**Background**

We supply motion units to builders of packaging machines, who fit them into their own guarded cells and run them from their own control cabinets. Their machines pick a product from a conveyor, lift it, turn it and set it down, all in one vertical plane. They need a four-axis articulated robot arm whose tool travels and tilts in that plane and turns about its own axis.

**Goals**

- Payload 8 kg at 1165 mm reach, from the first axis to the tool face. The load's centre may lie 100 mm ahead of that face and 50 mm off its axis.
- Travel each way, from the arm stretched out level: first axis 90°, second 120°, tilt 100°, turn 180°.
- Speed: at least 180°/s on the first two axes, and 400°/s for tilt and turn.
- Repeatability ±0.2 mm.
- The arm holds its load when power fails, and knows its position when power returns.
- If either main axis runs past its travel at full speed and load, only cheap replaceable parts may suffer.
- Cable sets can be changed on site, finished and plugged, and no two axes can be crossed.

**Constraints**

- 150 a year, at a manufacturing cost of at most 9,000 euros with motors, without the cabinet.
- Mass at most 55 kg.
- 230 V supply; 1850 W of rated motor power in all.
- It bolts to the vertical end face of a console, 250 mm high and 170 mm wide. Centred on that face are two level rows of M12 threads, 178 mm apart. Each row has threads at 0, 28 and 116 mm, and an 8 mm dowel at 72 mm.
- Tool face to ISO 9409-1-50-4-M6.
- The customer's tool hoses, a bundle up to 35 mm thick, must pass the mounting end without being trapped.
- Dry indoor air with cardboard dust.

**Design reasoning**

**What 8 kg at arm's length asks**

I divide the reach into 500 mm of upper arm, 550 mm of forearm and 115 mm of hand. For the first sums I allow 15 kg for the upper arm, 17 kg for elbow and forearm with their motors, and 2 kg for the hand. Stretched out level, the shoulder holds 9.81 × (8 × 1.265 + 2 × 1.1 + 17 × 0.70 + 15 × 0.25) = 274 N m. The elbow holds 9.81 × (8 × 0.765 + 2 × 0.6 + 17 × 0.2) = 105 N m. The tilt axis needs about 18 N m, and the turn axis 8 × 9.81 × 0.05 = 4 N m.

Repeatability picks the gears. One minute of arc at the shoulder moves the tool by 0.34 mm, so a planetary gear with several minutes of play is out. I take cycloidal reducers for the two main axes and strain wave units for the two small ones. All four come with main bearings that carry the next link, which saves me bearing seats and shafts at the shoulder and the elbow.

The shoulder gets a 1 kW motor in line with a 126:1 reducer: 3.2 × 126 × 0.8 gives about 320 N m continuous. At 5000 rpm it could turn 238°/s, and I rate it at 210.

The elbow is harder. A 600 W motor straight on a 133 mm reducer of 81:1 gives 1.9 × 81 × 0.8 = 123 N m, which leaves little over 105. The shoulder's reducer would do, but it weighs 6.3 kg against 3.8 and sits half a metre out. Instead I put a spur pair of 30 and 47 teeth in front of the small reducer. That makes 127:1, about 190 N m and 235°/s. The teeth see only 450 / 81 / 0.8 / 0.035 = 200 N at peak torque, so they are hobbed and case-hardened but not ground, which the cost aim welcomes.

**Links that pass each other**

A forked upper arm would hold the elbow from both sides. But the elbow motor with its plug ends 206 mm behind the tool's plane, so the fork would have to be some 300 mm wide. I put the upper arm on one side instead. Its back lies 103 mm in front of the tool's plane, and the forearm, at most 81 mm proud on that side, folds past behind it. The price is that the load twists the upper arm. So that arm is a hollow box, 198 mm wide at the shoulder and 161 at the elbow, with 6 mm walls. Windows in its front let the core out and let a key reach the reducers' screws.

Cut from solid, the upper arm would start as a block of about 40 kg. Die casting tools would never pay at 150 a year. So base, upper arm, elbow housing and forearm are sand castings in A356, heat treated to T6 and then milled. They have draft, 2.5 mm of stock on the main seats, and cores that leave through openings the arm needs anyway. Motor adapters, ring and discs are turned from 6061. Clamp plates, covers and the socket bracket are laser cut.

**A wrist with no motor in it**

A 60 mm motor on the hand would be wider than the hand's 55 mm block, and its cables would flex at every tilt. Both small motors therefore lie across the forearm, 262 and 331 mm from the elbow. Each drives a 9 mm toothed belt in its own cheek of the fork. The far belt turns a size 20 strain wave unit for tilt, rated 24 N m. The near belt turns a shaft on the wrist axis, a pair of mitre gears and a size 14 unit for the turn, rated 10 N m. Both units are 80:1, so 6000 rpm gives 450°/s. Tilting also turns the roll input, and the controller has to cancel that.

The motor brackets straddle a milled rail and slide 7 mm. Each is drawn back with 80 N, against a belt pull of 50 / 80 / 0.0115 = 54 N at peak torque, before losses; whether these make the belt skip has to be tested.

**Running into the end**

At full speed with 8 kg, and with the drives cut off, I estimate 216 J at the shoulder and 103 J at the elbow. A bare steel stop that gave 2 mm would see over 100 kN. I use polyurethane buffers, 32 × 45 mm and 25 × 35 mm, good for 240 and 121 J at six tenths of their length. They sit on steel blocks in pockets of the upper arm, so the pocket walls take the thrust and the screws only hold the blocks down. The shoulder's buffers meet steel posts sunk 30 mm into the base; the elbow's meet a horn on the housing. The shoulder's 21 kN act 102 mm from the axis. That is 2.1 kN m, or 4 kN on each of the three foot bolts in the pulled row.

**Cables and hoses**

Four cables start at sockets behind the base. Each socket has its coding key at a different angle. Three cables cross the shoulder and the elbow in split conduits, looped behind the motors. The elbow's loop is 0.9 m between its grips, so 140° of bend twists the cable by 155° a metre, where it may take 180. Every way passes a motor plug, and the cables slip into the socket bracket from the edge, so the harness goes in finished. The customer's hoses have a tunnel through the foot with a 43 mm mouth.

**Putting it together**

The base gets its adapter, reducer and motor, and the upper arm goes on from the front. The forearm is built on the bench: motors in from the ring end, hand between the cheeks, wrist gear from the far side, then belts and discs. A ring with two dowels joins it to the elbow housing. Four screws there are reached by a long driver through plugged ways in the forearm's wedge, so the elbow drive can stay in place. The finished elbow hangs on the upper arm by six M10 screws. A gauge pin zeroes shoulder and elbow, and V marks zero the wrist.

**Check against the brief**

The model still lacks the limit switches on the two main axes, the brakes on the wrist's belt-driven shafts and the wires to both, and its cheek discs do not yet stand further out.

- Payload and reach: met. Reach is 1165 mm, and the static torques of 274, 105, 18 and 4 N m lie under the rated 320, 190, 22 and 10. Stiffness is to be tested.
- Travel: met, with 110°, 140°, 115° and 360° each way. The limit switches will take a few degrees from the first two, which have 20° to spare. Buffers touch at 112.8° and 142°.
- Speed: not shown under load. The ratios allow 210, 235, 450 and 450°/s, but lifting through level at 180°/s takes 274 × 3.14 / 0.8 = 1075 W from the 1 kW motor. Torque at speed and heat over the buyer's cycle have to be worked out for all four.
- Repeatability: to be tested. There are no encoders on the outputs, a saving that leaves belt stretch and gear wind-up unseen.
- Holding and position: missed, since a broken belt would free its wrist axis. Every motor has a spring-applied brake and an absolute encoder, and holding with sound belts is to be tested. The shoulder motor makes 126 × 220 / 360 = 77 turns over its travel, so the encoders must count turns without power, which the parts list doesn't yet ask for. With a broken belt the tool could drop 8 kg on a hand, so the shaft that each belt drives needs a spring-applied brake of its own, which must be added before release. It has to hold 18 / 80 = 0.23 N m for tilt and 4 / 80 = 0.05 N m for turn. Neither cheek has room for one beside its pulley, so the discs that close them must stand further out. Still to be worked out are longer shafts, the brakes' seats, a way for their wires past the running belts, and another hold for the near disc, whose bridge crosses the shaft's end.
- Overrun: missed. The buffers' forces are estimates, still to be tested, and the margin is about a tenth at the shoulder. The reducers' main bearings take nearly all of the 21 kN, and of the elbow's 13, as side load; their maker must say whether they survive it. A drive that still pushes with its rated 320 N m adds 320 × 27 / 102 = 85 J there, and 301 J is too much for 240. Before release, both main axes must therefore get limit switches that cut the drives' torque before a buffer touches, which costs wires and some of the spare travel. Between the travel asked for and the buffers lie 22.8° at the shoulder and 22° at the elbow, which pass in 0.11 and 0.09 s at top speed. Where the switches and their cams sit has to be worked out, and the buyer has to say how soon the cabinet cuts the torque. Buffers are changed after a run-in.
- Cable sets and coding: met for the four motors. At the motors' end, the wrist motor's branch is too short to reach the roll motor. The wires to the limit switches and the added brakes must be plugged and coded likewise. Their sockets and ways have to be worked out, since three motor cables and an earth wire already fill the conduits' grommets.
- Mass: met on paper. The estimate is 46 kg, and my allowances with 16 kg for the base come to 50. It must be weighed.
- Power: met, 1000 + 600 + 150 + 100 = 1850 W at 230 V.
- Console: met, with a foot of 223 × 148 mm on the given pattern.
- Tool face: met, with four M6 on a 50 mm circle, a 31.5 mm recess and a 6 mm pin hole. Hoses: the 43 mm mouth passes the bundle, but about 80 mm behind the foot the socket bracket's shelf crosses its line, so it must bend aside there, which is to be tested.
- Dust: to be tested. Gears sit behind seals, and hatch and gland plate have gaskets.
- Cost: not costed. Before release it must be added up against the 9,000 euros, with the missing brakes and switches. Sand castings, unground teeth, laser-cut plates and the missing output encoders serve it.

Three points stay open. The elbow's cable loop reaches about 400 mm behind the tool's plane, and the buyer has to say whether the cell leaves that free. The horn runs only 3 mm under the upper arm's cast back, which casting tolerance can use up, so the back must be milled there. And the bent arm can reach behind its own mounting plane, so a wall there must be guarded by the controller, not by a stop, and the buyer must confirm that his can do it.

design.py (build123d, millimetres) builds the pieces and their assembly, and ends with product, the parts list, where each made piece names the folder of its shop programs. Its other words: bodies: what moves as one, the first standing still; joins: how the copies of a body hold; joints: a tree, each at 0 in the pose drawn; couples: gears, screws, belts and cables; cables: drawn only; order: each copy with the way it comes from, and how far; show: about six seconds of the product at work; stands: false if it is held, hung or bolted down; mounted: what a wall, door or bench holds; yearly: how many are made in a year; spec: the ratings, loads, sizes and flows of such a product; drives: what moves each axis; tools: tool points with their payload; unit: two parts of one bought reducer or screw. Part 1 of 5:

FILE: design.py
"""Four-axis articulated robot arm, 1165 mm reach, 8 kg payload, bolted to the end of a bracket or pedestal inside a guarded cell.

Each link is drawn round the axis that carries it: x runs along the link, y across it, and z along the
joint axes, from the plane of the tool (z = 0) toward the upper arm. That side is called the front.
"""
import functools
import math
from typing import NamedTuple

from build123d import *


# ---- Axes
AXIS_HEIGHT = 175  # mounting face to shoulder axis
UPPER_ARM, FOREARM, HAND = 500, 550, 115
POSE = {"shoulder": 45, "elbow": -90, "wrist": -45, "roll": 0}  # from the stretched arm
SWING = {"shoulder": 110, "elbow": 140, "wrist": 115, "roll": 360}  # each way

# ---- Shop sizes
DRAFT = 1.5
STOCK = 2.5  # cast on for machining
PLAY = 0.04  # off a pilot or shaft that slides into its seat
PRESS = 0.04  # on a bush that is pressed in
SEATED = 0.01  # on a journal that takes a bearing's turning ring
SLIP = 0.02  # on the hole that comes off a dowel
LEAD = 0.5  # lead-in chamfers
PITCH = {3: 0.5, 4: 0.7, 5: 0.8, 6: 1, 8: 1.25, 10: 1.5}
CLEAR = {4: 4.5, 5: 5.5, 6: 6.6, 8: 9, 10: 11}
COUNTERBORE = {4: 8, 5: 10, 6: 11}
PLATE, SHIM_PLATE, BAR_PLATE = 3.04, 1.9, 4.76  # sheet gauges
GASKET, GASKET_SEATED, LID_GASKET, LID_REBATE = 1.2, 0.8, 2, 1.4  # closed-cell foam, free and squeezed
SEALING_RING = 1  # DIN 7603, under a grease plug and under the screw of the shoulder's input gear
TAPER_PLUG, TAPER_BINDS = (12, 1.5, 10), 6.3  # DIN 906: thread, pitch, length; and how far it goes into a parallel thread
EARTH_BOSS, EARTH_PROUD, EARTH_STOCK, EARTH_ROOT, CLIP_AT = 16, 2, 2, 8, (32, 10)  # an earth screw's boss is left bare; a clip grips the wire further on


def polar(r, angle, at=(0, 0)):
    return at[0] + r * math.cos(math.radians(angle)), at[1] + r * math.sin(math.radians(angle))


def circle_of(pcd, count, start=0, at=(0, 0)):
    """Evenly spaced places on a bolt circle."""
    return [polar(pcd / 2, start + 360 * k / count, at) for k in range(count)]


def level(spots, z):
    return [(x, y, z) for x, y in spots]


class Cycloid(NamedTuple):
    """A two-stage cycloidal reducer with its own main bearings."""
    flange: float
    body: float
    output: float
    face: float  # z of the output face
    nose: float  # z of the case's front
    top: float  # z of the flange's front
    seat: float  # z of the flange's back
    back: float
    pcd: float
    screw: int
    out_screw: int
    out_spots: list
    cranks: float  # angle of the first crankshaft
    ratio: int


class Servo(NamedTuple):
    """A servo motor with brake and encoder: the flange lies on z = 0, the shaft points to +z."""
    frame: float
    length: float
    flange: float
    pilot: float
    pcd: float
    screw: int
    shaft: float
    reach: float
    key: tuple  # width, length


class Earth(NamedTuple):
    """An earth screw on a bare boss on the back of a casting, each with one wire."""
    spot: tuple
    way: str  # that the wire leaves
    clip: bool = True  # a wire that moves is gripped beside its lug


class Stop(NamedTuple):
    """A block in a pocket of the upper arm's back, with a buffer on each flank; x counts from the joint's axis."""
    screws: float  # x
    heads: float  # how deep the screws' heads are sunk
    foot: tuple  # x from, x to, half width
    seat: float  # z of the pocket's floor
    buffer: tuple  # x, y and z of the middle of a buffer's seat
    lean: float  # of the flanks, so that a buffer lands square halfway through its stroke
    d: float
    length: float
    stud: tuple  # thread, length


# ---- Bought drives
SHOULDER_GROUPS, ELBOW_GROUPS = (60, 180, 300), (0, 120, 240)
SHOULDER_CLUSTER = [(42.5, -27), (42.5, -9), (42.5, 9), (42.5, 27), (26.5, 18), (26.5, -18)]  # radius, angle
ELBOW_CLUSTER = [(32, -22.5), (32, 22.5)]
SHOULDER_GEAR = Cycloid(159, 136, 118, 100, 94, 78, 56, 35, 146, 6, 8, [polar(r, g + a) for g in SHOULDER_GROUPS for r, a in SHOULDER_CLUSTER], 0, 126)
ELBOW_GEAR = Cycloid(133, 113, 94, 106, 100, 84, 64, 44, 123, 5, 10, [polar(r, g + a) for g in ELBOW_GROUPS for r, a in ELBOW_CLUSTER], 60, 81)
CASE_SCREWS = 16
ZERO_AT, ZERO_PIN = {"shoulder": 15, "elbow": -30}, 5  # there a stepped gauge pin passes an access hole and the reducer's flange into the casting behind
MARK_DEPTH = 1  # wrist and roll are zeroed by three V marks that lie in line on the far side
OUTPUT_DOWEL, WAVE_DOWEL, TOOL_DOWEL, RING_DOWEL = (8, 20), (3, 10), (3, 8), (6, 30)  # ISO 8734
DOWEL_LEAD = {3: 0.5, 6: 1.2, 8: 1.6}
SEAL_GAP = 0.1  # behind a reducer's case, where its O-ring lies
SHOULDER_SERVO = Servo(100, 165, 10, 95, 115, 8, 19, 40, (6, 25))
ELBOW_SERVO = Servo(86, 125, 8, 80, 100, 6, 14, 30, (5, 20))
SMALL_KEY = (2, 8)  # in each pulley and mitre gear
WRIST_SERVO = Servo(60, 87, 6, 50, 70, 4, 8, 24, SMALL_KEY)
ROLL_SERVO = WRIST_SERVO._replace(length=77)
SERVO_PILOT, SERVO_PLUG, KEY_END, DRAW_TAP = 3, 14, 2, 16
KEYWAY = {2: (1.2, 1), 5: (3, 2.3), 6: (3.5, 2.8)}  # DIN 6885: depth in the shaft and in the hub
FLAT = 0.5  # depth of the flat on an 8 mm shaft
MODULE, PINION_TEETH, WHEEL_TEETH, BACKLASH = 1.5, 30, 47, 0.08
MOTOR_OFFSET = MODULE * (PINION_TEETH + WHEEL_TEETH) / 2
WAVE_RATIO = 80  # both strain wave units
BELT_PITCH, BELT_WIDTH, PULLEY_TEETH = 3, 9, 24  # HTD 3M
WRIST_BELT, ROLL_BELT = 648, 510  # pitch lengths
PULLEY_HUB, PULLEY_FLANGE, PULLEY_FACE = 7.5, 1.2, 10.3
PULLEY_D, PULLEY_HUB_D, PULLEY_FLANGE_D, SMALL_SHAFT = 22.16, 16, 26, 8
PULLEY_LENGTH = PULLEY_HUB + 2 * PULLEY_FLANGE + PULLEY_FACE
PULLEY_SEAT = 38  # z of the hub's end; a belt that runs at its inner flange stays 1.7 clear of trunnion and gear case
SPACER_D, SPACER_LENGTH = 10.5, 3  # between each driven pulley and its bearing's inner ring
BELT_PLANE = PULLEY_SEAT + PULLEY_HUB + PULLEY_FLANGE + PULLEY_FACE / 2
WRIST_MOTOR_X, ROLL_MOTOR_X = (FOREARM - (belt - PULLEY_TEETH * BELT_PITCH) / 2 for belt in (WRIST_BELT, ROLL_BELT))
MITRE_TEETH, MITRE_BACK, MITRE_HUB, MITRE_SCREW = 20, 20, 16, 16.5  # module 1; back face and set screw from the apex
MITRE_KEY, MITRE_SHIM = 15, 0.5  # each shim is picked to set the mesh
SEAL_LEAD, SEAL_CONE = 2.7, 4  # DIN 3760: a shaft enters its lip seal so much smaller, over a cone this long

# ---- Base
FOOT_THICK, FOOT_Y, FOOT_Z, FOOT_CORNER = 28, (-132, 91), (-76, 72), 10
FOOT_TOP = FOOT_THICK - AXIS_HEIGHT
RELIEF_WIDTH, RELIEF_DEPTH = 102, 9
FOOT_ROWS, FOOT_HOLES_Z = (-109, 69), (57, 29, -59)  # the rear pair
FOOT_DOWEL, FOOT_DOWEL_Z = 8, -15
BUSH_D, BUSH_BORE, BUSH_COLLAR, BUSH_RIM, BUSH_LENGTH = 17, 13.5, 26, 2, 20
BUSH_SEAT = FOOT_TOP - 2
HEAD_R, HEAD_BACK, COLUMN_HALF = 91, -58, 53
BASE_PARTING, WEB_THICK = -30, 16
WEB_FOOT = (-130, 90)
HEAD_PAD_X, HEAD_PAD_HALF = 92, 28
TUNNEL_X, TUNNEL_D, TUNNEL_FLOOR = -140, 45, -160
HOLDER_D, HOLDER_SEAT, HOLDER_BORE, HOLDER_Z = 53, 48, 43, (56, 88)
MOTOR_ROOM, GREASE_ROOM, BASE_WALL = 156, 112, (12, 24)
ADAPTER_D, ADAPTER_PILOT, ADAPTER_PCD, SHOULDER_MOTOR_Z = 142, 80, 124, -4
POST_R, POST_ANGLE = 106, 162  # both posts stand on the column, which leaves 77 mm or more over each foot bush for bolt and key
SHOULDER_POSTS = [polar(POST_R, s * POST_ANGLE) for s in (-1, 1)]
POST_D, POST_HEIGHT, POST_LUG, POST_SPIGOT, POST_SUNK, POST_HEAD = 32, 37, 21, 24, 30.5, 16
GREASE_R, GREASE_Z, GREASE_SIDES = HEAD_PAD_X - 4, 29.5, ("+X", "+Y")  # inlet in the pad, outlet on top
PANEL_X, PANEL_Y, PANEL_SEAT, PANEL_WIDTH, PANEL_FOOT, PANEL_LEG, PANEL_SHELF = -114, -58, HEAD_BACK + 2, 62, 36, 108, 104  # the sockets' bracket
BASE_CONDUIT = (PANEL_X, 18, PANEL_SEAT - PANEL_LEG)
PANEL_SCREWS = [(PANEL_X + s * 12, PANEL_Y + 24) for s in (-1, 1)]
BASE_EARTH = Earth((-99, 4, HEAD_BACK - EARTH_PROUD), "+Y")
SOCKETS = dict(zip(("shoulder", "roll", "elbow", "wrist"), [(PANEL_X + s * 16, PANEL_SEAT - z) for z in (66, 32) for s in (1, -1)]))  # x, z
CODINGS = {"shoulder": 70, "elbow": 100, "wrist": 130, "roll": 160}  # from a socket's main key to its coding key, so that each takes only its own axis's plug

# ---- Harness
CONDUIT_D, CONDUIT_WAY, CONDUIT_HALF, CONDUIT_FLANGE, CONDUIT_HEIGHT = 28.5, 34, 24, 5, 24  # corrugated, size 23; a motor's plug passes each way
GLAND_THREAD, GLAND_THREAD_PITCH, GLAND_HEIGHT = 32, 1.5, 18  # EN 62444

# ---- Upper arm
ARM_R = (99, 80.5)
ARM_BACK, ARM_PARTING, ARM_WALL = 103, 113, 6
ARM_ARCH = [(-110, 171), (0, 182), (100, 197), (187, 205), (250, 207), (312, 205), (400, 193), (500, 171), (592, 160)]  # x, z of the front
BEVEL_START, BEVEL_TILT = 161, 1.2  # the 45 degree bevel falls toward the elbow
SCOOP_X, SCOOP_Y, SCOOP_Z, SCOOP_LEAN, SCOOP_R = 255, 90, 124, 20, 2300
WINDOW_FOOT, WINDOWS = 141, [((0, 65), (107, 38)), ((401, 33), (508, 54))]  # x and radius of both ends
ARM_BOSSES = [(0, 99, 115), (UPPER_ARM, 73, 123)]  # x, radius and z of the floors
CLAMP_D = (102, 83)
SHOULDER_HUB_D, SHOULDER_HUB_Z = 134, 96
ELBOW_SMALL_R = 36.5
ARM_ACCESS = [(55, 49), (55, -49), (UPPER_ARM - 46, 42), (UPPER_ARM - 46, -42)]  # reach the reducers' case screws
STOP_HALF, STOP_FOOT, STOP_SUNK, STOP_PLAY, STOP_CORNER, STOP_WALL = 12, 6.5, 6, 0.2, 4, 8  # the pocket takes a block's thrust
STOP_INNER_WALL = 6  # of the shoulder's pocket, where its pad runs into the hub
# A buffer may be squeezed by six tenths of its length, and then takes 240 J at the shoulder and 121 J at the elbow.
# A run-in at top speed with 8 kg, with the rotors and the fall, brings the shoulder's 216 J (26 mm, 21 kN) and the elbow's 103 J (20 mm, 13 kN).
SHOULDER_STOP = Stop(78, 6, (70, 122, 42), 101, (101.5, 28.5, 78), 31, 32, 45, (8, 10))
ELBOW_STOP = Stop(66, 5, (58, 113, 30), 109, (94.5, 10.5, 89.5), 32, 25, 35, (6, 6))  # its foot lies flush in the arm's back
STOP_FLOOR, STOP_FLOOR_R = ELBOW_STOP.seat + 5, (142, 168)  # the arm's wall is thicker behind that foot, and runs out toward the cable port
PAD_SEAT, ARM_CONDUITS, ARM_EARTH_X = 101, (185, 250), 234  # both conduits stay clear of the folded forearm
ARM_EARTHS = [Earth((ARM_EARTH_X, y, PAD_SEAT), "+X") for y in (56, -46)]
ARM_HOLES = [(UPPER_ARM / 2 + s * x, t * y) for x, y in ((63, 27), (43, 15)) for s in (-1, 1) for t in (-1, 1)]
ARM_SCREW_SEAT = 204  # button screws close the first two
CABLE_PORT, CABLE_PORT_D = 330, 70
TICK_DEPTH = 1.5  # at the parting

# ---- Elbow housing and ring
TUBE_R, TUBE_ROOM, TUBE_BACK, RING_X, RING_THICK = 77, 72, 56, 150, 11
KEEL_X, KEEL_Y = 97, -65  # the tube is flat below, as far as the lug
BARREL_R, HUMP_R, CASE_BACK = 79, 48, -6
CASE_ROWS = [(BARREL_R, HUMP_R, MOTOR_OFFSET, 0), (78.5, 47.5, 57, 11), (78, 46.3, 54.5, 22), (77.5, 45, 51, 33), (77, 43.5, 47, 44), (76.5, 42, 43, 55), (76, 40.5, 39, 66), (75.5, 39.5, 38, 77), (75, 39, 37.5, 88), (74.5, 38.5, 37, 99)]  # barrel, hump, its offset, z
CASE_BLEND, FOOT_BLEND = 12, 3  # into the tube: of the gear case, and of rib, fin and lug
GEAR_ROOM, GEAR_ROOM_Z = (41, 31), (10, 33)
FLANGE_X, FLANGE_BORE, RING_BORE, RING_DOWELS = 134, 122, 84, (-68, 68)
LUG_X, LUG_BACK, LUG_SCREW = 118.5, 26, (128, -91, -15)
PAD_X, PAD_HALF, PAD_Z, PAD_STOCK, PAD_HOLES = 100, 13, 82, 1.5, (116, 131, 146)
HORN_X, HORN_HALF, HORN_Z = (70.5, 99.5), 14.5, (70, 100)  # the rib rises here to take the elbow's buffers; its top is faced from the reducer's seat, 3 under the arm's cast back
HORN_ROOT = (104, 124), 62  # inside the tube a pad ties the horn to the gear case: x where it tapers out, and z of its underside
RING_PCD, RING_SCREWS, NOTCH_WIDTH, NOTCH_DEPTH = 143, 8, 9.5, 8
JOINT_SPOTS = [(s * 50, t * 18) for s in (-1, 1) for t in (-1, 1)]  # y, z
NOSE_D, ELBOW_ADAPTER_D, ELBOW_ADAPTER_PCD, ELBOW_MOTOR_Z = 58, 86, 69, -67
MOTOR_PLATE, MOTOR_PLATE_THICK, MOTOR_PLATE_D = 92, 12, 121
PINION_Z, WHEEL_Z, WHEEL_HUB_Z, PINION_END, PINION_BEARING_Z, PINION_SEAL_Z, ADAPTER_HEADS_Z = (14, 28), (15, 27), 36, -58, -3, -20, -23
WHEEL_SHIM, WHEEL_BOSS, WHEEL_BOSS_Z, WHEEL_PLATE_D, WHEEL_PLATE_THICK = 1, 44, 13, 100, 6
WHEEL_PLATE_SCREWS = [polar(45.5, a) for a in (0, 180, 270)]
GLAND_PLATE_Y, GLAND_PLATE_EDGE, TAIL_Y, TAIL_Z, TAIL_SHELF, TAIL_REACH, TAIL_BEND = (-64, 9), -11, -52, (-75, -100), 82, 50, 7.5  # its tail carries the conduit
GLAND_PLATE_SCREWS = [(-56, -19), (1, -19), (1, -65), (-33, -59)]  # y, z, all beside the adapter
GREASE_AT, GREASE_OUT, GREASE_OUT_WAY, CABLE_WAY = (0, -31), (-44, 64, 21), (*polar(1, 145), 0), (-26, -33)
HOUSING_EARTH = Earth((-52, 4, CASE_BACK - STOCK - EARTH_PROUD), "-Y")
HOUSING_BOND, FOREARM_BOND = (Earth((x, 0, -TUBE_R - 3), "+Y", clip=False) for x in (121, 181))  # for the jumper across the ring

# ---- Forearm
FOREARM_X = RING_X + RING_THICK
MOUTH_HALF, MOUTH_X, MOUTH_SEAT, MOUTH_CUT = 45, FOREARM_X + 14, 121, 5  # a lug above and below takes the screws to the ring, and the motors pass between them
SHELL_R, SHELL_ROOM, SHELL_WALL, SHELL_STEP = 66, 61, 5, 8
FOREARM_ROWS = [  # x, radius, share of the hatch's square shoulders, half depth in y
    (150, TUBE_R, 0, 110), (171, TUBE_R, 0, 110), (198, 71, 0, 110), (221, SHELL_R, 1, 110), (386, SHELL_R, 1, 110), (399, SHELL_R, 0.4, 80), (409, SHELL_R, 0, 75),
    (424, SHELL_R, 0, 66), (440, SHELL_R, 0, 56), (460, 69, 0, 44), (484, 82, 0, 31), (520, 90, 0, 31)]
HATCH_X, HATCH_TOP, HATCH_LEAN = (208, 414), 67, 9
HATCH_MID, LID_LENGTH, LID_WIDTH, LID_CORNER, LID_FLOOR = 305, 182, 100, 36, 63.8
OPENING_LENGTH, OPENING_WIDTH, OPENING_CORNER = 148, 74, 24
LID_SPOTS, LID_LAND = [(-84, 0), (84, 0), (0, -45), (0, 45)], 8
NECK_X, NECK_HALF, NECK_BLEND, WEDGE_SLOPE, FLARE_X = 486, 30, 26, 29, 430
CHEEK_R, CHEEK_Z, FORK_HALF, RIM_X = 61.5, 70, 38.5, FOREARM - 53
DISC_D, DISC_Z, DISC_SPIGOT, CHEEK_BORE = 120, 67, 62.5, 100
NEAR_FLOOR, FAR_FLOOR, NEAR_BOSS, FAR_BOSS, CHEEK_BOSS_R = 44, -40, 34.5, -33, 48
TUNNEL_Z, TUNNEL_HALF = (44, 59), 18  # the belts' way
RIM_SCREWS = [polar(63.5, a, (FOREARM, 0)) for a in (155.5, 204.5)]
NECK_HOLES = [(FOREARM - 66, s * 15) for s in (-1, 1)]
PLUGS, PLUG_HOLE, PLUG_HEAD = [(417, 9, 64.8), (472, 0, 68.8)], 16, 18
PLUG_BOSS, PLUG_BOSS_Z = 22, 66  # round the first plug
RIDGE_X, RIDGE_HALF, RIDGE_Z, RIDGE_FALL = (169, 192), 12, 81, 5  # a pad behind the ring, with a ridge on the parting
SCALLOP_R, SCALLOP_WIDTH, SCALLOP_ARC, SCALLOP_FLOOR = 62.5, 14, (58, 54), -50  # in the far cheek's rim; where its arc starts, and how far it runs
SLOT_X, SLOT_WIDTH, SLOT_LENGTH, SLOT_FLOOR = 442, 24, 56, 43
WAY_X = 427  # from both recesses a driver reaches the screws to the ring
FLOOR_PLUGS, FLOOR_PLUG_Y, BELLY_Y = [(355, 19), (371, -19)], -69, -62.5  # x, z
BELLY_PADS, BELLY_PAD_WIDTH, BELLY_PAD_Y = [(231, 18), (277.5, 24)], 17, -67.3  # x, length
BELLY_SCREW = (334, -65, 6.5)  # closes a spare thread, which lies in the rail
BRACKET_Y, BRACKET_HALF, BRACKET_TRAVEL, BRACKET_SLOT, BELLY_SEAT = -41, 14, (-2, 5), 6, 12  # 5 forward lets a belt over its pulley's flange
RAIL_X, RAIL_HALF, RAIL_GUIDE, RAIL_STOCK, RAIL_PLAY = (243, 367), 10, 3, 1.5, 0.1  # both motor brackets straddle it
RAIL_NOSE = 15  # a boss on the rail's end walls in the first slot and its washer's seat
MOTOR_FACE_Z, BRACKET_THICK = 33, 6
PULLEY_ROOM = 2.3  # between each motor's pulley and the cast wall
STANDOFF_Y, STANDOFF, FAR_DISC_PCD = 43.5, 15, 109
PRY_SPOTS = [polar(61, a, (FOREARM, 0)) for a in (-60, 60)]  # a blade lifts each disc off its O-ring here

# ---- Wrist and hand
WAVE_FACE, WAVE_NOSE, WAVE_BACK, WAVE_BODY, WAVE_FLANGE, WAVE_PCD, WAVE_OUTPUT, WAVE_OUT_PCD = -22, -25, -45, 70, 90, 80, 46, 30
HUB_R, HUB_HALF, HUB_BORE, HUB_WEB, HUB_TOP, HUB_BOSS = 41, 30, 40, -16, 33, 66
TRUNNION_D, TRUNNION_PCD, TRUNNION_TOP = 60, 49, 45
NECK_D, NECK_START, BLOCK, BLOCK_CHAMFER, BLOCK_X, BLOCK_BLEND = 54, 45, 55, 7, (77, 89), 3
COLLAR_END, WAIST_D, WAIST_END, ROLL_SPIGOT, ROLL_BACK, ROLL_PCD = 98, 41, 99.5, 44, 75, 58
ROLL_OUTPUT, ROLL_FACE, ROLL_OUT_PCD = 30, 101.5, 21
WAVE_DOWEL_AT, TOOL_DOWEL_AT = (WAVE_OUT_PCD / 2, 0), (12.5, 0)
TOOL_DOWEL_PROUD = 3.5  # out of the tool flange's seat, short of the floor of its hole in the gear
HAND_PORTS = [(5 - HUB_R, 0, z) for z in (-8, 14)]  # grease in and out
TOOL_D, TOOL_THICK, TOOL_RECESS, TOOL_RECESS_DEPTH, TOOL_PCD = 63, 10, 31.5, 6.2, 50  # ISO 9409-1-50-4-M6
BEARINGS = {"608": (8, 22, 7, 12.5), "625": (5, 16, 5, 8.5), "688": (8, 16, 5, 10.6), "6000": (10, 26, 8, 15.1), "6003": (17, 35, 10, 22.8), "6005": (25, 47, 12, 32), "6812": (60, 78, 10, 66.3)}  # bore, outside, width, inner ring
NECK_BEARINGS, CROSS_BEARINGS = (24, 63.5), (-21, PULLEY_SEAT - SPACER_LENGTH - BEARINGS["608"][2])  # where each begins
WAVE_HUB = -PULLEY_SEAT - PULLEY_HUB - PULLEY_LENGTH  # z of the end of the wrist pulley's hub, which points outward
INPUT_BEARINGS = (WAVE_HUB + PULLEY_LENGTH + SPACER_LENGTH, -72.5)  # the first locates the wave generator, and the shaft floats in the second
SNAP_RING = (16.8, 1.1, 1, 1.3, 6)  # plain, for a 16 mm bore: groove, its width, thickness, radial wall, gap
GENERATOR_GAP, RECESS = 0.5, 0.5  # before and behind each wave generator, and under a driven pulley's flange
CIRCLIPS = {  # DIN 471 and 472: groove, its width, thickness, lug, back, plier hole, gap
    8: (7.6, 0.9, 0.8, 3.2, 1.5, 1.2, 1.6), 17: (16.2, 1.1, 1, 3.8, 2.3, 1.7, 3.3), 25: (23.9, 1.3, 1.2, 4.4, 3, 2, 4.2), 22: (23, 1.1, 1, 4.2, 2.5, 2, 5.1), 40: (42.5, 1.85, 1.75, 5.8, 3.9, 2.5, 7), 47: (49.5, 1.85, 1.75, 6.4, 4.4, 2.5, 7.3)}
# The neck's wave washer outweighs the 57 N of the roll's wave generator and the 14 N of the mitre gear at peak torque.
PRELOADS = {"6000": (25.6, 21.4, 0.5, 1.4, 110), "6003": (34.6, 29, 0.4, 1.7, 60)}  # wave washers: outside, inside, thickness, working height, newtons
WHEEL_BEARINGS = (WHEEL_Z[0] - WHEEL_SHIM - BEARINGS["6003"][2], WHEEL_HUB_Z + WHEEL_SHIM)  # where each begins


# ---- Features that many pieces share
WAYS = {"+X": (1, 0, 0), "-X": (-1, 0, 0), "+Y": (0, 1, 0), "-Y": (0, -1, 0), "+Z": (0, 0, 1), "-Z": (0, 0, -1)}
POINT = 140  # drill point


class Holes(NamedTuple):
    """A set of like round features, cut from the side `up`; depths count from the spots."""
    name: str
    kind: str  # drill, tap, ream, counterbore, countersink, pocket, seat or lead-in
    up: str | tuple
    spots: list
    d: float
    depth: float
    through: bool = False
    above: float = 0  # metal above the spots that goes too
    lead: float = 0
    fine: float = 0  # pitch, if not coarse

    @property
    def pitch(self):
        return self.fine or PITCH[self.d]

    @property
    def drill(self):
        if self.kind == "ream":
            return round(self.d - (0.5 if self.d > 13 else 0.2), 1)
        return round(self.d - self.pitch + 0.01, 1) if self.kind == "tap" else self.d

    @property
    def drilled(self):
        """Depth of the drill's full diameter."""
        if self.through or self.kind not in ("tap", "ream"):
            return self.depth
        return self.depth + (3 * self.pitch if self.kind == "tap" else 1)


def revolved(outline):
    """A solid of revolution about z, from (diameter, z) corners."""
    with BuildPart(mode=Mode.PRIVATE) as solid:
        with BuildSketch(Plane.XZ):
            Polygon(*[(d / 2, z) for d, z in outline], align=None)
        revolve(axis=Axis.Z)
    return solid.part


class Turned(NamedTuple):
    """A turned shape along z: from `start`, each step is a diameter and the z where it ends; all outer edges are broken."""
    start: float
    outside: list
    inside: list = ()
    grooves: list = ()  # root diameter, z from, z to, and whether it lies in a bore
    edge: float = LEAD
    cones: dict = {}  # the z of an outer step that is a cone, and its length

    @property
    def end(self):
        return self.outside[-1][1]

    def corners(self, inner=False):
        """The outer or the inner outline as (diameter, z), from start to end."""
        steps, way = (self.inside or [(0, self.end)], -1) if inner else (self.outside, 1)
        beyond = math.inf if inner else 0
        sizes, levels, line = [beyond, *[d for d, _ in steps], beyond], [self.start, *[z for _, z in steps]], []
        for before, after, z in zip(sizes, sizes[1:], levels):
            edge = min(self.edge, abs(after - before) / 5) if abs(after - before) > 0.2 and (0 not in (before, after) or not inner) else 0
            if z in self.cones and not inner:
                line += [(before, z - self.cones[z] * (after > before)), (after, z + self.cones[z] * (after < before))]
            elif way * (after - before) > 0:
                line += [(before, z), (after - 2 * way * edge, z), (after, z + edge)]
            else:
                line += [(before, z - edge), (before - 2 * way * edge, z), (after, z)]
        return list(dict.fromkeys(line[1:-1]))


def turn(shape):
    """Adds a turned shape to the part that is being built."""
    add(revolved(shape.corners() + shape.corners(inner=True)[::-1]))
    for root, z0, z1, inner in shape.grooves:
        mouth = root - 6 if inner else root + 6
        add(revolved([(root, z0), (mouth, z0), (mouth, z1), (root, z1)]), mode=Mode.SUBTRACT)


def hole_shape(h):
    top = h.above + 0.01
    if h.kind == "countersink":
        return revolved([(0, top), (h.d, top), (h.d, 0), (0, -h.d / 2)])
    mouth = [(h.d + 2 * h.lead, top), (h.d + 2 * h.lead, 0), (h.d, -h.lead)] if h.lead else [(h.d, top)]
    if h.through or h.kind in ("counterbore", "pocket", "seat"):
        return revolved([(0, top), *mouth, (h.d, -h.depth), (0, -h.depth)])
    core = [(h.drill, -h.depth), (h.drill, -h.drilled)] if h.drilled > h.depth else []
    return revolved([(0, top), *mouth, (h.d, -h.depth), *core, (0, -h.drilled - h.drill / 2 / math.tan(math.radians(POINT / 2)))])


def machine(sets):
    """Cuts sets of holes from the part that is being built."""
    for h in sets:
        with Locations(*[Plane(spot, z_dir=WAYS.get(h.up, h.up)).location for spot in h.spots]):
            add(hole_shape(h), mode=Mode.SUBTRACT)


def disc(d, z0, z1, spots=((0, 0),), mode=Mode.ADD):
    """Cylinders along z in the part that is being built."""
    with Locations(*level(spots, (z0 + z1) / 2)):
        Cylinder(d / 2, abs(z1 - z0), mode=mode)


def block(x, y, z, mode=Mode.ADD):
    with Locations((sum(x) / 2, sum(y) / 2, sum(z) / 2)):
        Box(*[abs(b - a) for a, b in (x, y, z)], mode=mode)


def mill(box, corner):
    """A shallow pocket along z with round corners."""
    (x0, x1), (y0, y1), (z0, z1) = box
    extrude(Pos((x0 + x1) / 2, (y0 + y1) / 2, z0) * rounded(x1 - x0, y1 - y0, corner), z1 - z0, mode=Mode.SUBTRACT)


def pear(first, second, z=0):
    """Two circles (x, radius) and their tangents, as a face at the height z."""
    (x0, r0), (x1, r1) = first, second
    turn = math.degrees(math.acos((r0 - r1) / (x1 - x0)))
    a, b, c, d = polar(r0, turn, (x0, 0)), polar(r1, turn, (x1, 0)), polar(r1, -turn, (x1, 0)), polar(r0, -turn, (x0, 0))
    with BuildSketch(Plane.XY.offset(z), mode=Mode.PRIVATE) as face:
        with BuildLine():
            ThreePointArc(a, (x0 - r0, 0), d)
            Line(d, c)
            ThreePointArc(c, (x1 + r1, 0), b)
            Line(b, a)
        make_face()
    return face.sketch


def rounded(length, width, corner):
    with BuildSketch(mode=Mode.PRIVATE) as face:
        RectangleRounded(length, width, corner)
    return face.sketch


def drafted(face, up, down, way=(0, 0, 1), draft=DRAFT):
    """A face on the parting, drawn both ways with draft."""
    face = face.faces()[0]
    face = face if face.normal_at().dot(Vector(way)) > 0 else -face
    with BuildPart(mode=Mode.PRIVATE) as solid:
        if down:
            extrude(face, down, taper=draft)
            mirror(about=Plane(face.center(), z_dir=way), mode=Mode.REPLACE)
        if up:
            extrude(face, up, taper=draft)
    return solid.part


def earth_place(earth):
    return Plane(earth.spot, x_dir=WAYS[earth.way], z_dir=WAYS["-Z"]).location


def earth_spots(earth):
    """The earth screw and the clip's screw."""
    return [tuple(round(v, 3) for v in (earth_place(earth) * Pos(*at)).position) for at in [(0, 0)] + [CLIP_AT] * earth.clip]


def earth_bosses(earth):
    boss = revolved([(0, -EARTH_STOCK), (EARTH_BOSS - 2, -EARTH_STOCK), (EARTH_BOSS + 2, EARTH_ROOT), (0, EARTH_ROOT)])
    return [Pos(*spot) * boss for spot in earth_spots(earth)]


def earth_holes(earth, depth, through=False):
    spots, name = earth_spots(earth), "earth and clip" if earth.clip else "jumper"
    return Holes(f"{name} faces", "counterbore", "-Z", spots, EARTH_BOSS + 4, 0, above=EARTH_STOCK), Holes(f"{name} screws", "tap", "-Z", spots, 5, depth, through)


def grease_port(up, spots, face, above, depth, way):
    """The face and thread for a plug, and the way from there into the gear room."""
    return (Holes("grease plug face", "pocket", up, spots, face, 0, above=above), Holes("grease plug", "tap", up, spots, 10, depth, fine=1),
            Holes("grease way", "drill", up, spots, 6, way, True))


def taper_port(name, up, spots, way, depth):
    """A thread for a taper plug, at the end of a way that sinks it."""
    d, pitch, _ = TAPER_PLUG
    mouths = [tuple(Vector(spot) + way * Vector(WAYS.get(up, up))) for spot in spots]
    return Holes(f"way to the {name}", "drill", up, mouths, d + 0.5, way), Holes(name, "tap", up, spots, d, depth, True, fine=pitch)


def conduit_holes(up, spots, along, depth):
    """The way and the two threads for a conduit flange."""
    screws = [tuple(Vector(spot) + s * CONDUIT_HALF * Vector(WAYS[along])) for spot in spots for s in (-1, 1)]
    return Holes("cable ways", "pocket", up, spots, CONDUIT_WAY, depth, True), Holes("conduit screws", "tap", up, screws, 5, depth, True)


def zero_spot(access, angle):
    """Where an access hole lies over the part behind it, with the arm turned by that angle."""
    return tuple((Rot(0, 0, angle) * Pos(*access)).position)[:2]


def far_mark(start, end, z):
    """Cuts a V mark along x into a face that looks to -z."""
    with BuildSketch(Plane.YZ.offset(start), mode=Mode.PRIVATE) as vee:
        Polygon((0, z + MARK_DEPTH), (-2 * MARK_DEPTH, z - MARK_DEPTH), (2 * MARK_DEPTH, z - MARK_DEPTH), align=None)
    extrude(vee.sketch, end - start, dir=(1, 0, 0), mode=Mode.SUBTRACT)
    add(Pos(start, 0, z) * revolved([(0, MARK_DEPTH), (4 * MARK_DEPTH, -MARK_DEPTH), (0, -MARK_DEPTH)]), mode=Mode.SUBTRACT)


def key_seat(shaft, key, z, side=1):
    """Cuts a DIN 6885 keyway into that x side of the shaft that is being built."""
    with BuildSketch(Plane.YZ.offset(side * (shaft / 2 - KEYWAY[key[0]][0])), mode=Mode.PRIVATE) as slot:
        with Locations((0, z)):
            SlotOverall(key[1], key[0], rotation=90)
    extrude(slot.sketch, side * shaft, mode=Mode.SUBTRACT)


def key_way(bore, width, span, side=1):
    """Cuts a DIN 6885 keyway into that x side of the hub that is being built."""
    block((0, side * (bore / 2 + KEYWAY[width][1])), (-width / 2, width / 2), span, Mode.SUBTRACT)


def along_x(outline):
    """A solid of revolution about x, from (x, radius) corners; its seam lies at the back."""
    return Rot(0, 90, 0) * revolved([(0, outline[0][0]), *[(2 * r, x) for x, r in outline], (0, outline[-1][0])])


# ---- Base
BUSH_SPOTS = [(BUSH_SEAT, y, z) for y in FOOT_ROWS for z in FOOT_HOLES_Z]
BUSH_FACES = Holes("bush faces", "pocket", "+X", BUSH_SPOTS, BUSH_COLLAR + 1, 0, above=4)
PANEL_PAD = (PANEL_X - PANEL_WIDTH / 2 - 0.5, PANEL_X + PANEL_WIDTH / 2 + 3), (PANEL_Y - 10, PANEL_Y + PANEL_FOOT + 5), (PANEL_SEAT - 3, PANEL_SEAT)
PANEL_CORNER = 6.5
HOLDER_FACE = (-AXIS_HEIGHT - HOLDER_D / 2, TUNNEL_X + HOLDER_D / 2 + 1.5), (-HOLDER_D / 2 - 1.5, HOLDER_D / 2 + 1.5), (HOLDER_Z[0] + 12, FOOT_Z[1] + 2)  # runs out into the relief
ADAPTER_SPOTS = circle_of(ADAPTER_PCD, 4, 45)
POST_SEATS = level(SHOULDER_POSTS, SHOULDER_GEAR.seat)
BASE_PORTS = [(GREASE_R * WAYS[side][0], GREASE_R * WAYS[side][1], GREASE_Z) for side in GREASE_SIDES]
SHOULDER_ZERO = zero_spot(ARM_ACCESS[0], ZERO_AT["shoulder"])
BASE_HOLES = [
    Holes("front face", "pocket", "+Z", [(0, 0, SHOULDER_GEAR.seat)], 2 * HEAD_R + 14, 0, above=STOCK),
    Holes("reducer seat", "seat", "+Z", [(0, 0, SHOULDER_GEAR.seat)], SHOULDER_GEAR.body, SHOULDER_GEAR.seat - SHOULDER_GEAR.back + SEAL_GAP, lead=1),
    Holes("case screws", "tap", "+Z", level(circle_of(SHOULDER_GEAR.pcd, CASE_SCREWS), SHOULDER_GEAR.seat), 6, 15),
    Holes("zeroing pin", "ream", "+Z", level([SHOULDER_ZERO], SHOULDER_GEAR.seat), ZERO_PIN, 10),
    Holes("faces for the stop posts", "pocket", "+Z", POST_SEATS, 2 * POST_LUG + 2, 0, above=STOCK),
    Holes("stop post seats", "seat", "+Z", POST_SEATS, POST_SPIGOT, POST_SUNK, lead=LEAD),
    Holes("stop posts", "tap", "+Z", level(SHOULDER_POSTS, SHOULDER_GEAR.seat - POST_SUNK), 10, 21),
    Holes("hose holder seat", "seat", "+Z", [(TUNNEL_X, 0, HOLDER_Z[0] + 12)], HOLDER_SEAT, 13, lead=LEAD),
    Holes("adapter face", "pocket", "-Z", [(0, 0, BASE_WALL[0])], ADAPTER_D + 2, 0, above=STOCK + 3),
    Holes("adapter seat", "seat", "+Z", [(0, 0, BASE_WALL[1])], ADAPTER_PILOT, BASE_WALL[1] - BASE_WALL[0] + STOCK + 0.5, True),
    Holes("adapter seat", "lead-in", "-Z", [(0, 0, BASE_WALL[0])], ADAPTER_PILOT, 2, True, lead=1),
    Holes("adapter screws", "tap", "-Z", level(ADAPTER_SPOTS, BASE_WALL[0]), 6, 13),
    Holes("bracket screws", "tap", "-Z", level(PANEL_SCREWS, PANEL_SEAT), 6, 13),
    *earth_holes(BASE_EARTH, 11),
    Holes("bush seats", "ream", "-X", [(-AXIS_HEIGHT, y, z) for _, y, z in BUSH_SPOTS], BUSH_D, FOOT_THICK - 1, True),
    Holes("foot dowels", "ream", "-X", [(-AXIS_HEIGHT, y, FOOT_DOWEL_Z) for y in FOOT_ROWS], FOOT_DOWEL, 12),
    *[h for side, spot in zip(GREASE_SIDES, BASE_PORTS) for h in grease_port(side, [spot], 20, 5, 10, HEAD_PAD_X - GREASE_ROOM / 2)],
]


def base_skin():
    """The base as its pattern forms it: foot, column, web and head, parted through the web."""
    front, back = SHOULDER_GEAR.seat + STOCK - BASE_PARTING, BASE_PARTING - HEAD_BACK
    parting, spread = Plane.XY.offset(BASE_PARTING), 1.5
    with BuildSketch(parting) as head:
        Circle(HEAD_R + spread)
        Polygon((FOOT_TOP - 8, -COLUMN_HALF), (0, -COLUMN_HALF), (0, COLUMN_HALF), (FOOT_TOP - 8, COLUMN_HALF), align=None)
        fillet([v for v in head.vertices() if v.X < 0 and abs(math.hypot(v.X, v.Y) - HEAD_R - spread) < 0.01], 5)
    with BuildSketch(parting) as web:
        Polygon((FOOT_TOP - 8, WEB_FOOT[0] - 2), polar(HEAD_R - 0.5, -76), polar(HEAD_R - 0.5, 88), (FOOT_TOP - 8, WEB_FOOT[1]), align=None)
    with BuildSketch(parting) as sole:
        with Locations(((FOOT_TOP - AXIS_HEIGHT - STOCK - 1) / 2, sum(FOOT_Y) / 2)):
            Rectangle(FOOT_THICK + STOCK + 2, FOOT_Y[1] - FOOT_Y[0] + 2)
    with BuildSketch(parting) as collar:
        with Locations((TUNNEL_X, 0)):
            Circle(HOLDER_D / 2 + 3)
    with BuildSketch(parting) as lugs:  # round the posts' seats
        with Locations(*SHOULDER_POSTS):
            Circle(POST_LUG + spread)
    with BuildPart() as foot:
        add(drafted(sole.sketch, FOOT_Z[1] - BASE_PARTING, BASE_PARTING - FOOT_Z[0], draft=1))
        fillet([e for e in foot.edges().filter_by(Axis.X) if abs(e.center().Z - BASE_PARTING) > 1], FOOT_CORNER)
    with BuildPart() as skin:
        add(drafted(head.sketch, front, back, draft=1))
        add(drafted(web.sketch, WEB_THICK / 2, WEB_THICK / 2, draft=3))
        add(drafted(Pos(HEAD_PAD_X + spread - 10, 0, BASE_PARTING) * rounded(20, 2 * HEAD_PAD_HALF, 3), front, back, draft=1))
        add(foot.part)
        add(drafted(collar.sketch, FOOT_Z[1] - 1.5 - BASE_PARTING, 0, draft=1))
        fillet([e for e in skin.edges().filter_by(Plane.XY) if abs(abs(e.center().Z - BASE_PARTING) - WEB_THICK / 2) < 0.01 and e.length < 100], 4)  # the web's roots
        add([drafted(lug, front, WEB_THICK / 2 - 1, draft=1) for lug in lugs.sketch.faces()])
        add(earth_bosses(BASE_EARTH))
    return skin.part

def base_rooms(reach=0):
    """Two cores: the motor's room with the reducer's, and the cable tunnel with the column's hollow."""
    seat, far = SHOULDER_GEAR.body - 2 * STOCK, SHOULDER_GEAR.seat + STOCK + reach
    bore, floor = ADAPTER_PILOT - 2 * STOCK, BASE_WALL[0] - STOCK
    drive = revolved([(0, far), (seat, far), (seat, SHOULDER_GEAR.back + 2), (GREASE_ROOM, SHOULDER_GEAR.back + 2), (GREASE_ROOM, BASE_WALL[1] + 2), (GREASE_ROOM - 4, BASE_WALL[1]),
                      (bore, BASE_WALL[1]), (bore, floor), (MOTOR_ROOM - 6, floor), (MOTOR_ROOM, floor - 3), (MOTOR_ROOM, HEAD_BACK - reach), (0, HEAD_BACK - reach)])
    with BuildPart() as tunnel:
        with BuildSketch(Plane.XY.offset(HEAD_BACK + 10)) as hollow:
            Polygon((FOOT_TOP - 6, -COLUMN_HALF + 10), (3 - HEAD_R, -COLUMN_HALF + 10), (3 - HEAD_R, COLUMN_HALF - 10), (FOOT_TOP - 6, COLUMN_HALF - 10), align=None)
            Circle(HEAD_R, mode=Mode.SUBTRACT)
            with Locations(*SHOULDER_POSTS):
                Circle(POST_LUG, mode=Mode.SUBTRACT)
            with Locations((FOOT_TOP, -COLUMN_HALF)):
                Rectangle(160, 2 * (COLUMN_HALF + PANEL_SCREWS[0][1] + 10), mode=Mode.SUBTRACT)
            fillet(hollow.vertices(), 4)
        extrude(amount=SHOULDER_GEAR.seat - HEAD_BACK - 19)
        with BuildSketch(Plane.XY.offset(FOOT_Z[0] - reach)):
            with Locations((TUNNEL_X, 0)):
                Circle(TUNNEL_D / 2)
            with Locations((TUNNEL_FLOOR - 10, 0)):
                Rectangle(20, TUNNEL_D, mode=Mode.SUBTRACT)
        extrude(amount=FOOT_Z[1] - FOOT_Z[0] + 2 * reach)
        block((-AXIS_HEIGHT - 6, TUNNEL_X), (-TUNNEL_D / 2, TUNNEL_D / 2), (FOOT_Z[0] - reach, HEAD_BACK + 10))  # the floor ends early, so that the hose can bend away
    return drive, tunnel.part


def make_base():
    with BuildPart() as base:
        add(base_skin())
        add(base_rooms(1), mode=Mode.SUBTRACT)
        block((-AXIS_HEIGHT - 10, -AXIS_HEIGHT), (-150, 150), (-100, 100), Mode.SUBTRACT)  # mounting face
        block((-AXIS_HEIGHT, RELIEF_DEPTH - AXIS_HEIGHT), (-RELIEF_WIDTH / 2, RELIEF_WIDTH / 2), (-100, 100), Mode.SUBTRACT)
        mill(PANEL_PAD, PANEL_CORNER)
        mill(HOLDER_FACE, HOLDER_D / 2)
        machine([*BASE_HOLES, BUSH_FACES])
    return base.part


# ---- Upper arm
def output_dowel(g):
    """On the outer screw circle, between two groups."""
    return polar(math.hypot(*g.out_spots[0]), g.cranks)


ARM_ENDS = (0, UPPER_ARM)
CLAMP_SEATS = [z - PLATE for _, _, z in ARM_BOSSES]
STOPS = [(SHOULDER_STOP, 0, 1), (ELBOW_STOP, UPPER_ARM, -1)]  # with the x of its joint, and the way that it lies from there
STOP_SPOTS = [[(x + side * stop.screws, s * STOP_HALF) for s in (-1, 1)] for stop, x, side in STOPS]
ELBOW_SPOTS = [(UPPER_ARM + x, y) for x, y in ELBOW_GEAR.out_spots]
ELBOW_SMALL = [polar(ELBOW_SMALL_R, g) for g in ELBOW_GROUPS]
ARM_PADS = [(ARM_CONDUITS[0], 42, 64), (ARM_CONDUITS[1], 56, 128)]  # x, length, width
STOP_SLOTS = [(sorted(x + side * end for end in stop.foot[:2]), (-stop.foot[2], stop.foot[2]), (SHOULDER_HUB_Z - STOCK, stop.seat)) for stop, x, side in STOPS]
ARM_CONDUIT_HOLES = conduit_holes("-Z", [(x, 0, PAD_SEAT) for x in ARM_CONDUITS], "+Y", 9)
ARM_MACHINING = [
    Holes("shoulder hub face", "pocket", "-Z", [(0, 0, SHOULDER_HUB_Z)], SHOULDER_HUB_D + 4, 0, above=STOCK),
    Holes("shoulder pilot", "seat", "-Z", [(0, 0, SHOULDER_HUB_Z)], SHOULDER_GEAR.output, SHOULDER_GEAR.face - SHOULDER_HUB_Z, lead=LEAD),
    Holes("elbow pilot", "seat", "-Z", [(UPPER_ARM, 0, ARM_BACK)], ELBOW_GEAR.output, ELBOW_GEAR.face - ARM_BACK, lead=LEAD),
    Holes("shoulder screws", "drill", "-Z", level(SHOULDER_GEAR.out_spots, SHOULDER_GEAR.face), CLEAR[8], 17, True),
    Holes("elbow screws", "drill", "-Z", level(ELBOW_SPOTS, ELBOW_GEAR.face), CLEAR[10], 19, True),
    *[Holes("output dowel", "ream", "-Z", [(x + output_dowel(g)[0], output_dowel(g)[1], g.face)], OUTPUT_DOWEL[0] + SLIP, 17, True) for x, g in zip(ARM_ENDS, (SHOULDER_GEAR, ELBOW_GEAR))],
    Holes("access holes", "ream", "-Z", level(ARM_ACCESS, SHOULDER_HUB_Z), 13, 29, True),
    Holes("stop screws", "drill", "-Z", level(STOP_SPOTS[0] + STOP_SPOTS[1], SHOULDER_STOP.seat), CLEAR[6], 23, True, above=STOP_SUNK),
    *ARM_CONDUIT_HOLES,
    Holes("earth and clip screws", "tap", "-Z", [spot for earth in ARM_EARTHS for spot in earth_spots(earth)], 5, 9, True),
    *[Holes("clamp plate recess", "pocket", "+Z", [(x, 0, seat)], d + 0.6, 0, above=PLATE + 1) for x, seat, d in zip(ARM_ENDS, CLAMP_SEATS, CLAMP_D)],
    *[Holes("stop screw heads", "counterbore", "+Z", level(spots, z), 13.5, stop.heads, above=1) for spots, (_, _, z), (stop, _, _) in zip(STOP_SPOTS, ARM_BOSSES, STOPS)],
    Holes("washer plate screws", "tap", "+Z", [(UPPER_ARM + x, y, CLAMP_SEATS[1]) for x, y in ELBOW_SMALL], 5, 8.5),
    Holes("accessory threads", "tap", "+Z", level(ARM_HOLES, 207), 5, 11, True, above=1),
    Holes("arm screw faces", "counterbore", "+Z", level(ARM_HOLES[:2], ARM_SCREW_SEAT + 1), 10, 1, above=2),
]


def arm_body(wall):
    """The upper arm's outside, or with a wall the room in it: a tapered beam with an arched front, a bevel all round and a scoop in each flank."""
    beam_outline = pear(*[(x, r - wall) for x, r in zip(ARM_ENDS, ARM_R)], ARM_PARTING)
    bevel_foot = pear(*[(x, r + 70 - wall * math.sqrt(2)) for x, r in zip(ARM_ENDS, ARM_R)], -70)
    bevel = Pos(0, 0, BEVEL_START) * Rot(0, BEVEL_TILT, 0) * drafted(bevel_foot, 135, 0, draft=45)
    taper = math.degrees(math.asin((ARM_R[0] - ARM_R[1]) / UPPER_ARM))
    with BuildPart() as beam:
        add(drafted(beam_outline, 110, ARM_PARTING - ARM_BACK - wall))
        add(bevel, mode=Mode.INTERSECT)
        with BuildSketch(Plane.XZ.offset(-120)):
            with BuildLine():
                arch = Spline(*[(x, z - wall) for x, z in ARM_ARCH])
                Polyline(arch @ 1, (ARM_ARCH[-1][0], 0), (ARM_ARCH[0][0], 0), arch @ 0)
            make_face()
        extrude(amount=240, mode=Mode.INTERSECT)
        fillet([e for e in beam.edges() if e.bounding_box().min.Z > ARM_PARTING + 15 and e.length > 50], 11 - wall)
        fillet(beam.faces().sort_by(Axis.Z)[0].edges(), 8 - wall * 0.8)
        for s in (-1, 1):
            with Locations(Pos(SCOOP_X, s * SCOOP_Y, SCOOP_Z) * Rot(0, 0, -s * taper) * Rot(s * SCOOP_LEAN, 0, 0) * Pos(0, s * SCOOP_R, 40)):
                Cylinder(SCOOP_R + wall, 160, mode=Mode.SUBTRACT)
    return beam.part


@functools.cache
def arm_skin():
    with BuildPart() as skin:
        add(arm_body(0))
        for window in WINDOWS:
            extrude(pear(*window, WINDOW_FOOT + 4), 70, dir=(0, 0, 1), mode=Mode.SUBTRACT)
        fillet([e for face in skin.faces() for wire in face.inner_wires() for e in wire.edges()], 3)
        add(revolved([(0, SHOULDER_HUB_Z - STOCK), (SHOULDER_HUB_D, SHOULDER_HUB_Z - STOCK), (SHOULDER_HUB_D + 3, ARM_BACK + 1), (0, ARM_BACK + 1)]))
        for x, length, width in ARM_PADS:
            add(drafted(Pos(x, 0, ARM_BACK + 1) * rounded(length + 2, width + 2, 5), 0, ARM_BACK + 3 - PAD_SEAT, draft=10))
        start, end, half = SHOULDER_STOP.foot
        start, end = start - STOP_INNER_WALL, end + STOP_WALL
        pad = Pos((start + end) / 2, 0, ARM_BACK + 1) * rounded(end - start + 2, 2 * (half + STOP_WALL + 1), 5)
        add(drafted(pad, 0, ARM_BACK + 1 + STOP_SUNK - SHOULDER_STOP.seat, draft=10))
        with BuildSketch(Plane.XY.offset(ARM_PARTING)):  # a zero tick in the lower flank's back edge at each axis
            with Locations(*[(x, -r) for x, r in zip(ARM_ENDS, ARM_R)]):
                Polygon((0, TICK_DEPTH), (-2 * TICK_DEPTH, -TICK_DEPTH), (2 * TICK_DEPTH, -TICK_DEPTH), align=None)
        extrude(amount=ARM_PARTING - ARM_BACK, dir=(0, *polar(1, 2 * DRAFT - 90)), mode=Mode.SUBTRACT)
    return skin.part


@functools.cache
def arm_core(reach=0):
    """The hollow, with its prints through both windows and the cable port."""
    with BuildPart() as core:
        add(arm_body(ARM_WALL))
        for x, r, z in ARM_BOSSES:
            with Locations((x, 0)):
                add(revolved([(0, z), (2 * r, z), (2 * r + 4 * (z - ARM_BACK), ARM_BACK), (0, ARM_BACK)]), mode=Mode.SUBTRACT)
        with Locations((UPPER_ARM, 0)):
            add(revolved([(0, STOP_FLOOR), (2 * STOP_FLOOR_R[0], STOP_FLOOR), (2 * STOP_FLOOR_R[1], ARM_BACK), (0, ARM_BACK)]), mode=Mode.SUBTRACT)
        for window in WINDOWS:
            extrude(pear(*window, WINDOW_FOOT), 66 + reach, dir=(0, 0, 1))
        disc(CABLE_PORT_D, PAD_SEAT - 3 - reach, STOP_FLOOR + 1, [(CABLE_PORT, 0)])
    return core.part


def make_upper_arm():
    with BuildPart() as arm:
        add(arm_skin())
        add(arm_core(1), mode=Mode.SUBTRACT)
        for x, length, width in ARM_PADS:
            block((x - length / 2 - 2, x + length / 2 + 2), (-width / 2 - 2, width / 2 + 2), (PAD_SEAT - 10, PAD_SEAT), Mode.SUBTRACT)
        for slot in STOP_SLOTS:
            mill(slot, STOP_CORNER)
        machine(ARM_MACHINING)
    return arm.part


# ---- Elbow housing
PINION_AT = (0, MOTOR_OFFSET)
RING_SPOTS = circle_of(RING_PCD, RING_SCREWS, 180 / RING_SCREWS)
ELBOW_ZERO = zero_spot((ARM_ACCESS[2][0] - UPPER_ARM, ARM_ACCESS[2][1]), -ZERO_AT["elbow"])
WHEEL_SEAT_Z = WHEEL_BEARINGS[0] - PRELOADS["6003"][3]
HOUSING_HOLES = [
    Holes("front face", "pocket", "+Z", [(0, 0, ELBOW_GEAR.seat)], ELBOW_GEAR.flange + 5, 0, above=PAD_Z + STOCK - ELBOW_GEAR.seat),
    Holes("reducer seat", "seat", "+Z", [(0, 0, ELBOW_GEAR.seat)], ELBOW_GEAR.body, ELBOW_GEAR.seat - ELBOW_GEAR.back + SEAL_GAP, lead=1),
    Holes("case screws", "tap", "+Z", level(circle_of(ELBOW_GEAR.pcd, CASE_SCREWS), ELBOW_GEAR.seat), 5, 11.5),
    Holes("zeroing pin", "ream", "+Z", level([ELBOW_ZERO], ELBOW_GEAR.seat), ZERO_PIN, 10),
    Holes("plate seat", "seat", "+Z", [(0, 0, ELBOW_GEAR.back - SEAL_GAP)], WHEEL_PLATE_D, ELBOW_GEAR.back - SEAL_GAP - WHEEL_BEARINGS[1], lead=0.3),
    Holes("plate screws", "tap", "+Z", level(WHEEL_PLATE_SCREWS, WHEEL_BEARINGS[1]), 4, 8),
    Holes("bearing seat", "seat", "+Z", [(0, 0, WHEEL_BOSS_Z)], BEARINGS["6003"][1], WHEEL_BOSS_Z - WHEEL_SEAT_Z, lead=LEAD),
    Holes("room for the circlip", "pocket", "+Z", [(0, 0, WHEEL_SEAT_Z)], 28, WHEEL_SEAT_Z),
    Holes("pad threads", "tap", "+Z", [(x, 0, PAD_Z) for x in PAD_HOLES[::2]], 4, 6),
    Holes("pad pin", "drill", "+Z", [(PAD_HOLES[1], 0, PAD_Z)], 4, 7),
    Holes("adapter face", "pocket", "-Z", level([PINION_AT], CASE_BACK), 2 * HUMP_R + 12, 0, above=STOCK + 1),
    Holes("adapter seat", "seat", "-Z", level([PINION_AT], CASE_BACK), NOSE_D, GEAR_ROOM_Z[0] - CASE_BACK + 3, True, lead=1),
    Holes("adapter screws", "tap", "-Z", level(circle_of(ELBOW_ADAPTER_PCD, 4, 45, PINION_AT), CASE_BACK), 5, 9.5),
    Holes("grease plug face", "pocket", "-Z", level([GREASE_AT], CASE_BACK), 20, 0, above=STOCK + 1),
    Holes("grease plug", "tap", "-Z", level([GREASE_AT], CASE_BACK), 10, GEAR_ROOM_Z[0] - CASE_BACK + 0.5, True, fine=1),
    *taper_port("grease outlet", GREASE_OUT_WAY, [GREASE_OUT], 8, 19),
    Holes("lug screw face", "pocket", "-Y", [LUG_SCREW], 10, 0, above=1.5),
    Holes("lug screw", "tap", "-Y", [LUG_SCREW], 4, 9.5),
    *earth_holes(HOUSING_EARTH, 10),
    *earth_holes(HOUSING_BOND, -HOUSING_BOND.spot[2] - TUBE_ROOM + 0.5, True),
    Holes("ring face", "pocket", "+X", [(RING_X, 0, 0)], 2 * PAD_Z + 14, 0, above=STOCK + 3),
    Holes("ring seat", "seat", "+X", [(RING_X, 0, 0)], FLANGE_BORE, RING_X - FLANGE_X + 3, True, lead=LEAD),
    Holes("ring screws", "tap", "+X", [(RING_X, y, z) for y, z in RING_SPOTS], 5, 10.5),
    Holes("ring dowels", "ream", "+X", [(RING_X, 0, z) for z in RING_DOWELS], RING_DOWEL[0] + SLIP, 11),
    Holes("gland plate screws", "tap", "-X", [(TUBE_BACK, y, z) for y, z in GLAND_PLATE_SCREWS], 4, 8, True),
]


def gear_case(barrel, hump, offset, z):
    return Rot(0, 0, 90) * pear((0, barrel), (offset, hump), z)


@functools.cache
def housing_skin():
    """Tube, gear case, pad and lugs, parted through the tube's axis."""
    end, lean, front = RING_X + STOCK, 90 * math.tan(math.radians(DRAFT)), ELBOW_GEAR.seat + STOCK

    def on_tube(edges):
        return [e for e in edges if abs(math.hypot(e.center().Y, e.center().Z) - TUBE_R) < 0.05]

    with BuildPart() as tube:
        add(along_x([(20, TUBE_R), (end + 3, TUBE_R)]))
        with BuildSketch(Plane.XZ.offset(-90)):  # both ends lean for draft; the back half is cut away for the motor
            Polygon((0, 0), (TUBE_BACK - STOCK - 2, 0), (TUBE_BACK - STOCK + 0.5, -90), (end - 0.5, -90), (end + 2, 0), (end - 0.5, 90), (0, 90), align=None)
        extrude(amount=180, mode=Mode.INTERSECT)
        with BuildSketch(Plane.YZ):
            Polygon((KEEL_Y, 0), (KEEL_Y + lean, 90), (-90, 90), (-90, -90), (KEEL_Y + lean, -90), align=None)
        extrude(amount=KEEL_X + 7, mode=Mode.SUBTRACT)
    with BuildPart() as above:
        block((-100, 100), (-100, 110), (front, 110))
        add(along_x([(50, TUBE_R), (end, TUBE_R)]), mode=Mode.SUBTRACT)
    with BuildSketch(Plane.XY.offset(60)) as rib:
        Polygon((55, -PAD_HALF - 2), (end + 0.3, -PAD_HALF - 2), (end + 0.3, PAD_HALF + 2), (55, PAD_HALF + 2), align=None)
    with BuildSketch() as outline:
        Polygon((94, 66), (148, 66), (137, 93), (109, 93), align=None)
        fillet(outline.vertices().group_by(Axis.Y)[-1], 9)
    with BuildPart() as fin:
        add(drafted(outline.sketch, 5, LUG_BACK, draft=3))
        fillet(fin.faces().sort_by(Axis.Z)[-1].edges(), 4)
        fillet([e for e in fin.edges().filter_by(Plane.XY) if abs(e.center().Z) < 0.01 and e.center().Y > TUBE_R - 10], 10)  # along the parting
    with BuildSketch() as outline:
        Polygon((94, -50), (98, -92), (139, -92), (143, -50), align=None)
        fillet(outline.vertices().group_by(Axis.Y)[0], 5)
    with BuildPart() as lug:  # a shelf with a gusset at each end
        add(drafted(outline.sketch, 56, LUG_BACK, draft=2))
        with BuildSketch(Plane.YZ.offset(90)):
            Polygon((-95, 8), (-52, 56), (-52, 60), (-95, 60), align=None)
        extrude(amount=60, mode=Mode.SUBTRACT)
        fillet([e for e in lug.edges() if e.length > 40 and e.bounding_box().min.Z > 5 and e.bounding_box().size.Y > 20], 3)
    with BuildPart() as gap:
        add(drafted(Pos(LUG_X, -80, 60) * rounded(22, 60, 3), 0, 56, draft=2))
        fillet(gap.faces().sort_by(Axis.Z)[0].edges(), 1)
        add(tube.part, mode=Mode.SUBTRACT)
    with BuildPart() as skin:
        add(tube.part)
        loft([gear_case(*row) for row in CASE_ROWS])
        fillet(on_tube(skin.edges().filter_by(GeomType.BSPLINE)), CASE_BLEND)
        for feature, start in ((fin, HORN_X[1] - 10), (lug, KEEL_X + 8)):
            add(feature.part)
            fillet([e for e in on_tube(skin.edges(Select.NEW)) if start < e.center().X < RING_X], FOOT_BLEND)
        add(gap.part, mode=Mode.SUBTRACT)
        add(above.part, mode=Mode.SUBTRACT)
        add(drafted(gear_case(*CASE_ROWS[0]), 0, STOCK - CASE_BACK))
        add(drafted(Pos(TUBE_BACK - 6, TUBE_R / 2) * rounded(16, TUBE_R - 4, 2), 0, STOCK - CASE_BACK))  # fills the crevice between hump and tube
        add(drafted(rib.sketch, PAD_Z + PAD_STOCK - 60, 0, draft=5))
        fillet(on_tube(skin.edges(Select.NEW).filter_by(Axis.X)), FOOT_BLEND)
        add(drafted(Pos(sum(HORN_X) / 2, 0, HORN_Z[0]) * rounded(HORN_X[1] - HORN_X[0], 2 * HORN_HALF, 3), HORN_Z[1] + STOCK - HORN_Z[0], 0, draft=2))
        add(earth_bosses(HOUSING_EARTH) + earth_bosses(HOUSING_BOND))
    return skin.part
